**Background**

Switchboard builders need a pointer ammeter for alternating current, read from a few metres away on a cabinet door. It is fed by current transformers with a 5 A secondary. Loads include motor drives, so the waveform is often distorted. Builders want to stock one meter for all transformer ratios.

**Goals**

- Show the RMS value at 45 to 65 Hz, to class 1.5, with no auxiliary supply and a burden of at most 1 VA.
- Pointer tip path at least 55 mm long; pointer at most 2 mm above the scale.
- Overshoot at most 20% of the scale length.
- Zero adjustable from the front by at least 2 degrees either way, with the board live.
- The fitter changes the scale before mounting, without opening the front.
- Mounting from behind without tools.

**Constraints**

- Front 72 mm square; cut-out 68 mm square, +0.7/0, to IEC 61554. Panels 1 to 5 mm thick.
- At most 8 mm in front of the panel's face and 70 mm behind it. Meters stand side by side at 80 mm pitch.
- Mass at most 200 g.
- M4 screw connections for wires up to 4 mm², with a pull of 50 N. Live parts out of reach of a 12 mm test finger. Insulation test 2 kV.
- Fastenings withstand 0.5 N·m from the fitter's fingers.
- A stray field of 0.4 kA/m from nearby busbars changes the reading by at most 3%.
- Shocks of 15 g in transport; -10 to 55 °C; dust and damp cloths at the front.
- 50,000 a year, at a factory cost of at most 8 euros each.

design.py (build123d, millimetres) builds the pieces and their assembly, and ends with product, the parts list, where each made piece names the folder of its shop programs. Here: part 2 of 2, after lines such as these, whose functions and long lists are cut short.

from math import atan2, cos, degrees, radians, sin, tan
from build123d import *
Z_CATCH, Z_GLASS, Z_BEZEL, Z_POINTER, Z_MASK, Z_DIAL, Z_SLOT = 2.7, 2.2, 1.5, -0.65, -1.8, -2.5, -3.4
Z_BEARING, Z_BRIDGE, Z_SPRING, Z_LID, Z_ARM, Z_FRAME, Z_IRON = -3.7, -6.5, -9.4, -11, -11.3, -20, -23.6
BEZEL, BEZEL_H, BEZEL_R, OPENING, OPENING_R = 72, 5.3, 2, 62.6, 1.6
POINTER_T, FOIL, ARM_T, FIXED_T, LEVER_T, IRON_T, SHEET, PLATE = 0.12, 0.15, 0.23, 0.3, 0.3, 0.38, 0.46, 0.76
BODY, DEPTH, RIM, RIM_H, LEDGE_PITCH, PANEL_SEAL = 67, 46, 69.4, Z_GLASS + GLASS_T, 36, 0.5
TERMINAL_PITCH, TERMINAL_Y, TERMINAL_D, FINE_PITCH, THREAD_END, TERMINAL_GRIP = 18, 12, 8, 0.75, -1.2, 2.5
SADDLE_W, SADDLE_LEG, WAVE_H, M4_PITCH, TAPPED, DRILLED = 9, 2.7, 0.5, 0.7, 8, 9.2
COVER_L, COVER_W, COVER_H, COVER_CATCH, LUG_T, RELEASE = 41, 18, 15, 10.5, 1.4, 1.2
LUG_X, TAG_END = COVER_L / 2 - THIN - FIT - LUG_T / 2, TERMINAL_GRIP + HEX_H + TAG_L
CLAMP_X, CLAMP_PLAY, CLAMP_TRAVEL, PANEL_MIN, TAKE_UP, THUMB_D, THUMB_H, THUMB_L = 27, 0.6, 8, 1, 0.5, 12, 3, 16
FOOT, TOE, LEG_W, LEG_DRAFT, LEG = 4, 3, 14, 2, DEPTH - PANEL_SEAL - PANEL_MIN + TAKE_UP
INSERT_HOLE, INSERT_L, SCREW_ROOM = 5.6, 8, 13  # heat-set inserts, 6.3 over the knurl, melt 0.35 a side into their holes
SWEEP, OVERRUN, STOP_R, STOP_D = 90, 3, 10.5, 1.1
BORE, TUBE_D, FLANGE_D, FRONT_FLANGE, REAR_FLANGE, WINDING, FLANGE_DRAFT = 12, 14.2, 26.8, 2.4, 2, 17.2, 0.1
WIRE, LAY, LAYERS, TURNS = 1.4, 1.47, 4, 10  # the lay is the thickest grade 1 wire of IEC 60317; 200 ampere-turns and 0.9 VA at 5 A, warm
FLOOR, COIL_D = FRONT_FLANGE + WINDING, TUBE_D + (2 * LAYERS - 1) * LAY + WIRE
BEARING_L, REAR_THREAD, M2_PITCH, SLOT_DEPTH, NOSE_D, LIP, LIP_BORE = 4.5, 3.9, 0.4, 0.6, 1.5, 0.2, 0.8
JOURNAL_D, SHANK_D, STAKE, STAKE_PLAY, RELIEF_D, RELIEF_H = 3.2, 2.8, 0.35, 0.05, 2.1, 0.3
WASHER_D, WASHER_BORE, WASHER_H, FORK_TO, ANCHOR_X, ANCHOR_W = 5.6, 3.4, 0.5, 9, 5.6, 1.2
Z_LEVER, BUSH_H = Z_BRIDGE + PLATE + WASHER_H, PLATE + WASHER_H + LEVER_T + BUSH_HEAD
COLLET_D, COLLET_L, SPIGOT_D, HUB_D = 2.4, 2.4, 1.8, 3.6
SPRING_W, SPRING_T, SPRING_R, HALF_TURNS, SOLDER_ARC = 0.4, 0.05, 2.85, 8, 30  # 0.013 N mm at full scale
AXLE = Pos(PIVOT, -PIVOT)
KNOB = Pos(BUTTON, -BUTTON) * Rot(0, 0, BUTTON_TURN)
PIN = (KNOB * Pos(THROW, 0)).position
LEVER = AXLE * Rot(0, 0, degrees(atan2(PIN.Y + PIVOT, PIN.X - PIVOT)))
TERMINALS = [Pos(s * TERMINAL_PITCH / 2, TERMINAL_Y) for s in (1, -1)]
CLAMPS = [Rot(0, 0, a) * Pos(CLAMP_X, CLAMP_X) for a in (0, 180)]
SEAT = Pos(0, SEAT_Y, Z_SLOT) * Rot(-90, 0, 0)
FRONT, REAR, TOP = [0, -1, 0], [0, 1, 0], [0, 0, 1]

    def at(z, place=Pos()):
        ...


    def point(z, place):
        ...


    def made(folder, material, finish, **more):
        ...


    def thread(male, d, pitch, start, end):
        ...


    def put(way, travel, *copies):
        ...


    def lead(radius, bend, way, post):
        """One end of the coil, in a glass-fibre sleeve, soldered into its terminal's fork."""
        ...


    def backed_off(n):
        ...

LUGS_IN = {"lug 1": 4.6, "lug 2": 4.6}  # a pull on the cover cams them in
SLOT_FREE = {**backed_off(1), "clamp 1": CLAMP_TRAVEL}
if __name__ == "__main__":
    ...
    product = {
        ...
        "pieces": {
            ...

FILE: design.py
            "Terminal cover": made("terminal_cover", "PC-ABS V0", "black plastic"),
            "Insert": {"bought": "heat-set insert M4 x 8, knurl 6.3, for a 5.6 hole", "material": "brass", "finish": "brass", "grams": 1.1,
                       "threads": thread(False, 4, M4_PITCH, 0, -INSERT_L)},
            "Panel clamp": made("clamp", "PA6-GF30", "black plastic"),
            "Clamp screw": {"bought": "knurled thumb screw M4 x 16, head 12 x 3 (GB/T 835)", "material": "steel", "finish": "zinc steel", "grams": 3.9,
                            "threads": thread(True, 4, M4_PITCH, -2 * M4_PITCH, -THUMB_L)},
            "Frame": made("frame", "PBT-GF30 V0", "black plastic"),
            "Damper lid": made("lid", "aluminium 5052-H32", "aluminium"),
            "Bobbin": made("bobbin", "PBT-GF30 V0", "black plastic", threads=thread(False, 2, M2_PITCH, -FLOOR, -FLOOR - REAR_THREAD)),
            # these keep the bobbin, and with it the rear jewel, on its seat while its screws are eased a quarter turn for the trim
            "Bobbin washer": {"bought": "curved spring washer DIN 137 A2.3", "material": "spring steel", "finish": "zinc steel", "grams": 0.03},
            "Coil": made("coil", "copper", "copper"),
            "Coil wrap": {"bought": "polyester insulating tape 0.06, three turns", "material": "PET", "finish": "yellow plastic", "grams": 0.3,
                          "flexible": True},
            "Shield": made("shield", "steel DC01", "zinc steel"),
            "Fixed iron": made("fixed_iron", "steel DC01", "blackened steel"),
            "Moving iron": made("moving_iron", "steel DC01", "blackened steel"),
            "Bridge": made("bridge", "brass C260", "brass"),
            "Bush": made("bush", "brass C260", "brass", set=True, threads=thread(False, 2, M2_PITCH, RELIEF_H, BUSH_H)),
            "Spring washer": made("spring_washer", "phosphor bronze", "bronze", flexible=True),
            "Zero lever": made("lever", "nickel silver", "dark grey metal"),
            "Bearing screw": made("bearing_screw", "brass C260", "brass", set=True, threads=thread(True, 2, M2_PITCH, 0, LIP - BEARING_L)),
            "Jewel": {"bought": "sapphire vee jewel bearing 1 x 0.8", "material": "sapphire", "finish": "clear", "grams": 0.003},
            "Jewel spring": made("jewel_spring", "stainless steel 304", "stainless steel"),
            "Spindle": made("spindle", "aluminium 6061-T6", "aluminium"),
            "Pivot": {"bought": "instrument pivot 0.5 x 3, hardened to 63 HRC", "material": "bearing steel 100Cr6", "finish": "steel", "grams": 0.004},
            "Collet": made("collet", "brass C260", "brass", set=True),
            "Pointer arm": made("arm", "phosphor bronze", "bronze"),
            "Damping vane": made("vane", "aluminium 5052-H32", "aluminium"),
            "Pointer": made("pointer", "aluminium 5052-H32", "#0c0e14 paint"),
            "Balance weight": made("weight", "phosphor bronze", "bronze"),
            "Side weight": made("side_weight", "phosphor bronze", "bronze"),
            "Hairspring": made("hairspring", "phosphor bronze", "bronze", flexible=True),
            "Tapping screw": {"bought": "TAPPING 2.2x6.5"},
        },
        "bodies": {
            "case": ["Case-1"],
            "rotor": ["Spindle-1", "Pivot-1", "Pivot-2", "Collet-1", "Collet-2", "Moving iron-1", "Pointer arm-1", "Damping vane-1", "Pointer-1",
                      "Balance weight-1", "Side weight-1", "Side weight-2"],
            "lever": ["Zero lever-1", "Hairspring-1"],  # only the spring's outer end goes with the lever
            "button": ["Zero button-1", "Button seal-1"], "scale": ["Scale plate-1"], "slot cover": ["Slot cover-1"], "terminal cover": ["Terminal cover-1"],
            **{f"terminal screw {n}": [f"Terminal screw-{n}"] for n in (1, 2)},
            **{f"clamp {n}": [f"Panel clamp-{n}"] for n in (1, 2)},
            **{f"clamp screw {n}": [f"Clamp screw-{n}"] for n in (1, 2)},
        },
        "joins": [
            ["Bezel-1", "Case-1", "snap"], ["Terminal cover-1", "Case-1", "snap"],
            ["Slot cover-1", "Case-1", "snap"], ["Zero button-1", "Window-1", "snap"],
            ["Panel gasket-1", "Case-1", "glue"],
            ["Coil-1", "Bobbin-1", "linked"], ["Coil wrap-1", "Coil-1", "linked"], ["Shield-1", "Bobbin-1", "snap"], ["Fixed iron-1", "Bobbin-1", "glue"],
            ["Bush-1", "Bridge-1", "stake"], ["Collet-2", "Moving iron-1", "stake"],
            ["Collet-1", "Damping vane-1", "stake"], ["Collet-1", "Pointer arm-1", "stake"],
            ["Pointer-1", "Pointer arm-1", "glue"], ["Balance weight-1", "Pointer arm-1", "glue"],  # the weights are lacquered once the rotor is balanced
            ["Hairspring-1", "Zero lever-1", "solder"],  # its inner end is soldered to Collet-1, as given under springs
            *[join for n in (1, 2) for join in (
                [f"Insert-{n}", "Case-1", "press"],  # heat-set
                [f"Bearing screw-{n}", f"Jewel-{n}", "stake"], [f"Collet-{n}", "Spindle-1", "crimp"],
                [f"Pivot-{n}", "Spindle-1", "crimp"], [f"Side weight-{n}", "Pointer arm-1", "glue"])],
            ["Bearing screw-1", "Bush-1", "glue"], ["Bearing screw-2", "Bobbin-1", "glue"],  # lacquered once the end play is set
        ],

        "joints": [  # bobbin, bearing screws and weights are set once by the maker, and the jewels yield only at a knock: all are taken as fixed
            # the coil's field is the pointer's load; the hairspring returns it, and makes its zero follow the lever
            {"name": "pointer", "type": "hinge", "on": "case", "moves": "rotor", "at": point(Z_ARM, AXLE), "axis": REAR,
             "range": [-OVERRUN, SWEEP + OVERRUN], "holds_by": "load"},
            {"name": "zero button", "type": "hinge", "on": "case", "moves": "button", "at": point(Z_GLASS + 1, KNOB), "axis": REAR},
            {"name": "zero lever", "type": "hinge", "on": "case", "moves": "lever", "at": point(Z_LEVER, AXLE), "axis": REAR,
             "range": [-10.5, 7], "holds_by": ["Spring washer-1", "Zero lever-1"]},  # as far as the eccentric pin swings it
            # the slot cover holds by its soft bead, and is peeled out from one end
            {"name": "slot cover", "type": "slide", "on": "case", "moves": "slot cover", "at": point(0, SEAT), "axis": TOP,
             "range": [0, 70], "after": SLOT_FREE, "loose": True},
            {"name": "terminal cover", "type": "slide", "on": "case", "moves": "terminal cover", "at": point(-DEPTH, Pos(0, TERMINAL_Y)), "axis": REAR,
             "range": [0, 20], "after": LUGS_IN, "comes_out": True},
            *[{"name": f"terminal screw {n}", "type": "screw", "on": "case", "moves": f"terminal screw {n}", "at": point(-DEPTH, p), "axis": FRONT,
               "pitch": M4_PITCH, "range": [-12 * 360, 0], "after": {**LUGS_IN, "terminal cover": 20}, "comes_out": True} for n, p in enumerate(TERMINALS, 1)],
            {"name": "scale", "type": "slide", "on": "case", "moves": "scale", "at": point(Z_DIAL, Pos()), "axis": TOP,
             "range": [0, 65], "after": SLOT_FREE, "comes_out": True},
            *[joint for n, p in enumerate(CLAMPS, 1) for joint in (
                {"name": f"clamp screw {n}", "type": "screw", "on": "case", "moves": f"clamp screw {n}", "at": point(-DEPTH, p), "axis": FRONT,
                 "pitch": M4_PITCH, "range": [-20 * 360, 0], "comes_out": True},
                {"name": f"clamp {n}", "type": "slide", "on": "case", "moves": f"clamp {n}", "at": point(-DEPTH, p), "axis": REAR,
                 "range": [0, CLAMP_TRAVEL], "after": backed_off(n), "holds_by": [f"Clamp screw-{n}", f"Panel clamp-{n}"]})],
        ],
        "limbs": [{"name": name, "of": "Case-1", "range": [0, angle], "at": point(-DEPTH, Pos(s * LUG_X, TERMINAL_Y)), "axis": [0, 0, s],
                   "box": [[s * LUG_X - 2, TERMINAL_Y - COVER_W / 2, -DEPTH - COVER_H], [s * LUG_X + 2, TERMINAL_Y + COVER_W / 2, -DEPTH - 0.1]]}
                  for (name, angle), s in zip(LUGS_IN.items(), (1, -1))],
        "loops": [{"type": "slot", "between": ["lever", "button"], "at": point(Z_LEVER + LEVER_T / 2, Pos(PIN)), "axis": REAR,
                   "along": list(at(0, LEVER).x_axis.direction)}],
        "stops": [
            *[{"joint": "pointer", "at": end, "between": ["Pointer arm-1", "Frame-1"]} for end in (-OVERRUN, SWEEP + OVERRUN)],
            {"joint": "scale", "at": 0, "between": ["Scale plate-1", "Backing dial-1"]},
            # the screw's head stops a clamp wherever it stands, and without its screw the clamp slides right off
            *[{"joint": f"clamp {n}", "at": end, "between": [f"Panel clamp-{n}", other]}
              for n in (1, 2) for end, other in ((0, "Case-1"), (CLAMP_TRAVEL, f"Clamp screw-{n}"))],
        ],
        "springs": [{"copy": "Hairspring-1", "from": ["lever", point(Z_SPRING + SPRING_W / 2, LEVER * Pos(ANCHOR_X, -SPRING_R))],
                     "to": ["rotor", point(Z_SPRING + SPRING_W / 2, LEVER * Pos(0, -COLLET_D / 2))]}],
        # the coil lies straight across the terminals: a current transformer's secondary takes no fuse
        "cables": [lead(TUBE_D / 2 + (LAYERS - 0.5) * LAY, Pos(3, -4), [-1, 0, 1], TERMINALS[1]),
                   lead((TUBE_D + LAY) / 2, Pos(10, -5), TOP, TERMINALS[0])],
        "order": [
            {"group": "front bearing", "steps": [{"put": ["Bearing screw-1"]}, put(REAR, 4, "Jewel spring-1"), put(REAR, 3, "Jewel-1")]},
            {"group": "rear bearing", "steps": [{"put": ["Bearing screw-2"]}, put(FRONT, 4, "Jewel spring-2"), put(FRONT, 3, "Jewel-2")]},
            {"group": "spool", "steps": [{"put": ["Bobbin-1"]}, {"put": ["Coil-1"], "in_place": "wound"}, {"put": ["Coil wrap-1"], "in_place": "wound"},
                                         put(FRONT, 25, "Fixed iron-1"), put(REAR, 6, "@rear bearing")]},
            {"group": "iron", "steps": [{"put": ["Moving iron-1"]}, put(FRONT, 3, "Collet-2")]},
            {"group": "cross", "steps": [{"put": ["Damping vane-1"]}, put(FRONT, 3, "Pointer arm-1"), put(FRONT, 12, "Collet-1")]},
            {"group": "rotor", "steps": [
                {"put": ["Spindle-1"]}, put(FRONT, 4, "Pivot-1"), put(REAR, 4, "Pivot-2"), put(REAR, 20, "@iron"), put(FRONT, 15, "@cross"),
                {"put": ["Hairspring-1"], "path": [[0, -2.5, 0], [10, 0, 0]]}, put(FRONT, 3, "Pointer-1"),
                put([1, 0, 0], 10, "Balance weight-1"), put(TOP, 5, "Side weight-1"), put([0, 0, -1], 5, "Side weight-2")]},
            {"group": "bridge", "steps": [{"put": ["Bridge-1"]}, put(FRONT, 3, "Spring washer-1"), put(FRONT, 6, "Zero lever-1"), put(FRONT, 5, "Bush-1")]},
            {"group": "movement", "steps": [  # by pairs, the tapping screws hold the bobbin, the frame, the lid, the bridge and the dial
                {"put": ["Frame-1"]}, put(REAR, 5, "@spool"), put(REAR, 25, "Bobbin washer-1", "Bobbin washer-2"),
                put(REAR, 25, "Tapping screw-1", "Tapping screw-2"), put(REAR, 25, "Shield-1"),
                put(FRONT, 40, "@rotor"), {"put": ["Damper lid-1"], "path": [[0, -1, 0], [-30, 0, 30]]},
                put(FRONT, 15, "Tapping screw-5", "Tapping screw-6"), {"put": ["@bridge"], "path": [[0, -2, 0], [20, 0, -20]]},
                put(FRONT, 15, "Tapping screw-7", "Tapping screw-8"), put(FRONT, 10, "@front bearing"),
                {"put": ["Backing dial-1"], "path": [[0, -0.3, 0], [-60, 0, 60]]}, put(FRONT, 15, "Tapping screw-9", "Tapping screw-10")]},
            {"group": "button", "steps": [{"put": ["Zero button-1"]}, {"put": ["Button seal-1"], "in_place": "opened"}]},
            {"group": "window", "steps": [{"put": ["Window-1"]}, put(FRONT, 15, "@button")]},
            {"put": ["Case-1"]}, put(REAR, 15, "Insert-1", "Insert-2"),
            # the terminals are soldered to the coil's ends in a jig on the bench, far from any plastic, and the movement is balanced and
            # calibrated there; two M4 rods, screwed into them through the back of the case, then draw them into their pockets
            put(FRONT, 60, "@movement", "Terminal-1", "Terminal-2"),
            put(REAR, 10, "Terminal nut-1", "Terminal nut-2"), put(REAR, 40, "Tapping screw-3", "Tapping screw-4"),
            put(FRONT, 10, "Mask-1"), put(FRONT, 15, "@window"), put(FRONT, 10, "Gasket-1"), put(FRONT, 10, "Bezel-1"), put(REAR, 60, "Panel gasket-1"),
            put(TOP, 70, "Scale plate-1"), put(TOP, 8, "Slot cover-1"),
            put(REAR, 10, "Wire clamp-1", "Wire clamp-2"), put(REAR, 10, "Terminal washer-1", "Terminal washer-2"),
            put(REAR, 15, "Terminal screw-1", "Terminal screw-2"),
            put(REAR, 15, "Terminal cover-1"), put(REAR, 60, "Panel clamp-1", "Panel clamp-2"), put(REAR, 25, "Clamp screw-1", "Clamp screw-2"),
        ],
        "show": [
            {"move": {"zero button": -20, "pointer": -2.6}, "seconds": 0.7}, {"move": {"zero button": 0, "pointer": 0}, "seconds": 0.7},
            {"move": {"pointer": 62}, "seconds": 1}, {"move": {"pointer": 55}, "seconds": 0.5},
            {"move": {"pointer": SWEEP}, "seconds": 1.5}, {"move": {"pointer": 0}, "seconds": 1.6},
        ],
        "stands": False, "mounted": ["Case-1"],
        "spec": {"size": [BEZEL, None, BEZEL], "grams": 175, "watts": 1, "celsius": [-10, 55], "mates": [["Terminal-1", "M4"], ["Terminal-2", "M4"]],
                 "work": [{"drive": "zero button", "by": "finger", "out": "zero lever", "travel": 18}],
                 "loads": [{"on": "Terminal-1", "newtons": 50, "way": REAR},
                           {"on": "Panel clamp-1", "newtons": 400, "way": REAR, "at": point(LEG - DEPTH, CLAMPS[0])}]},
    }
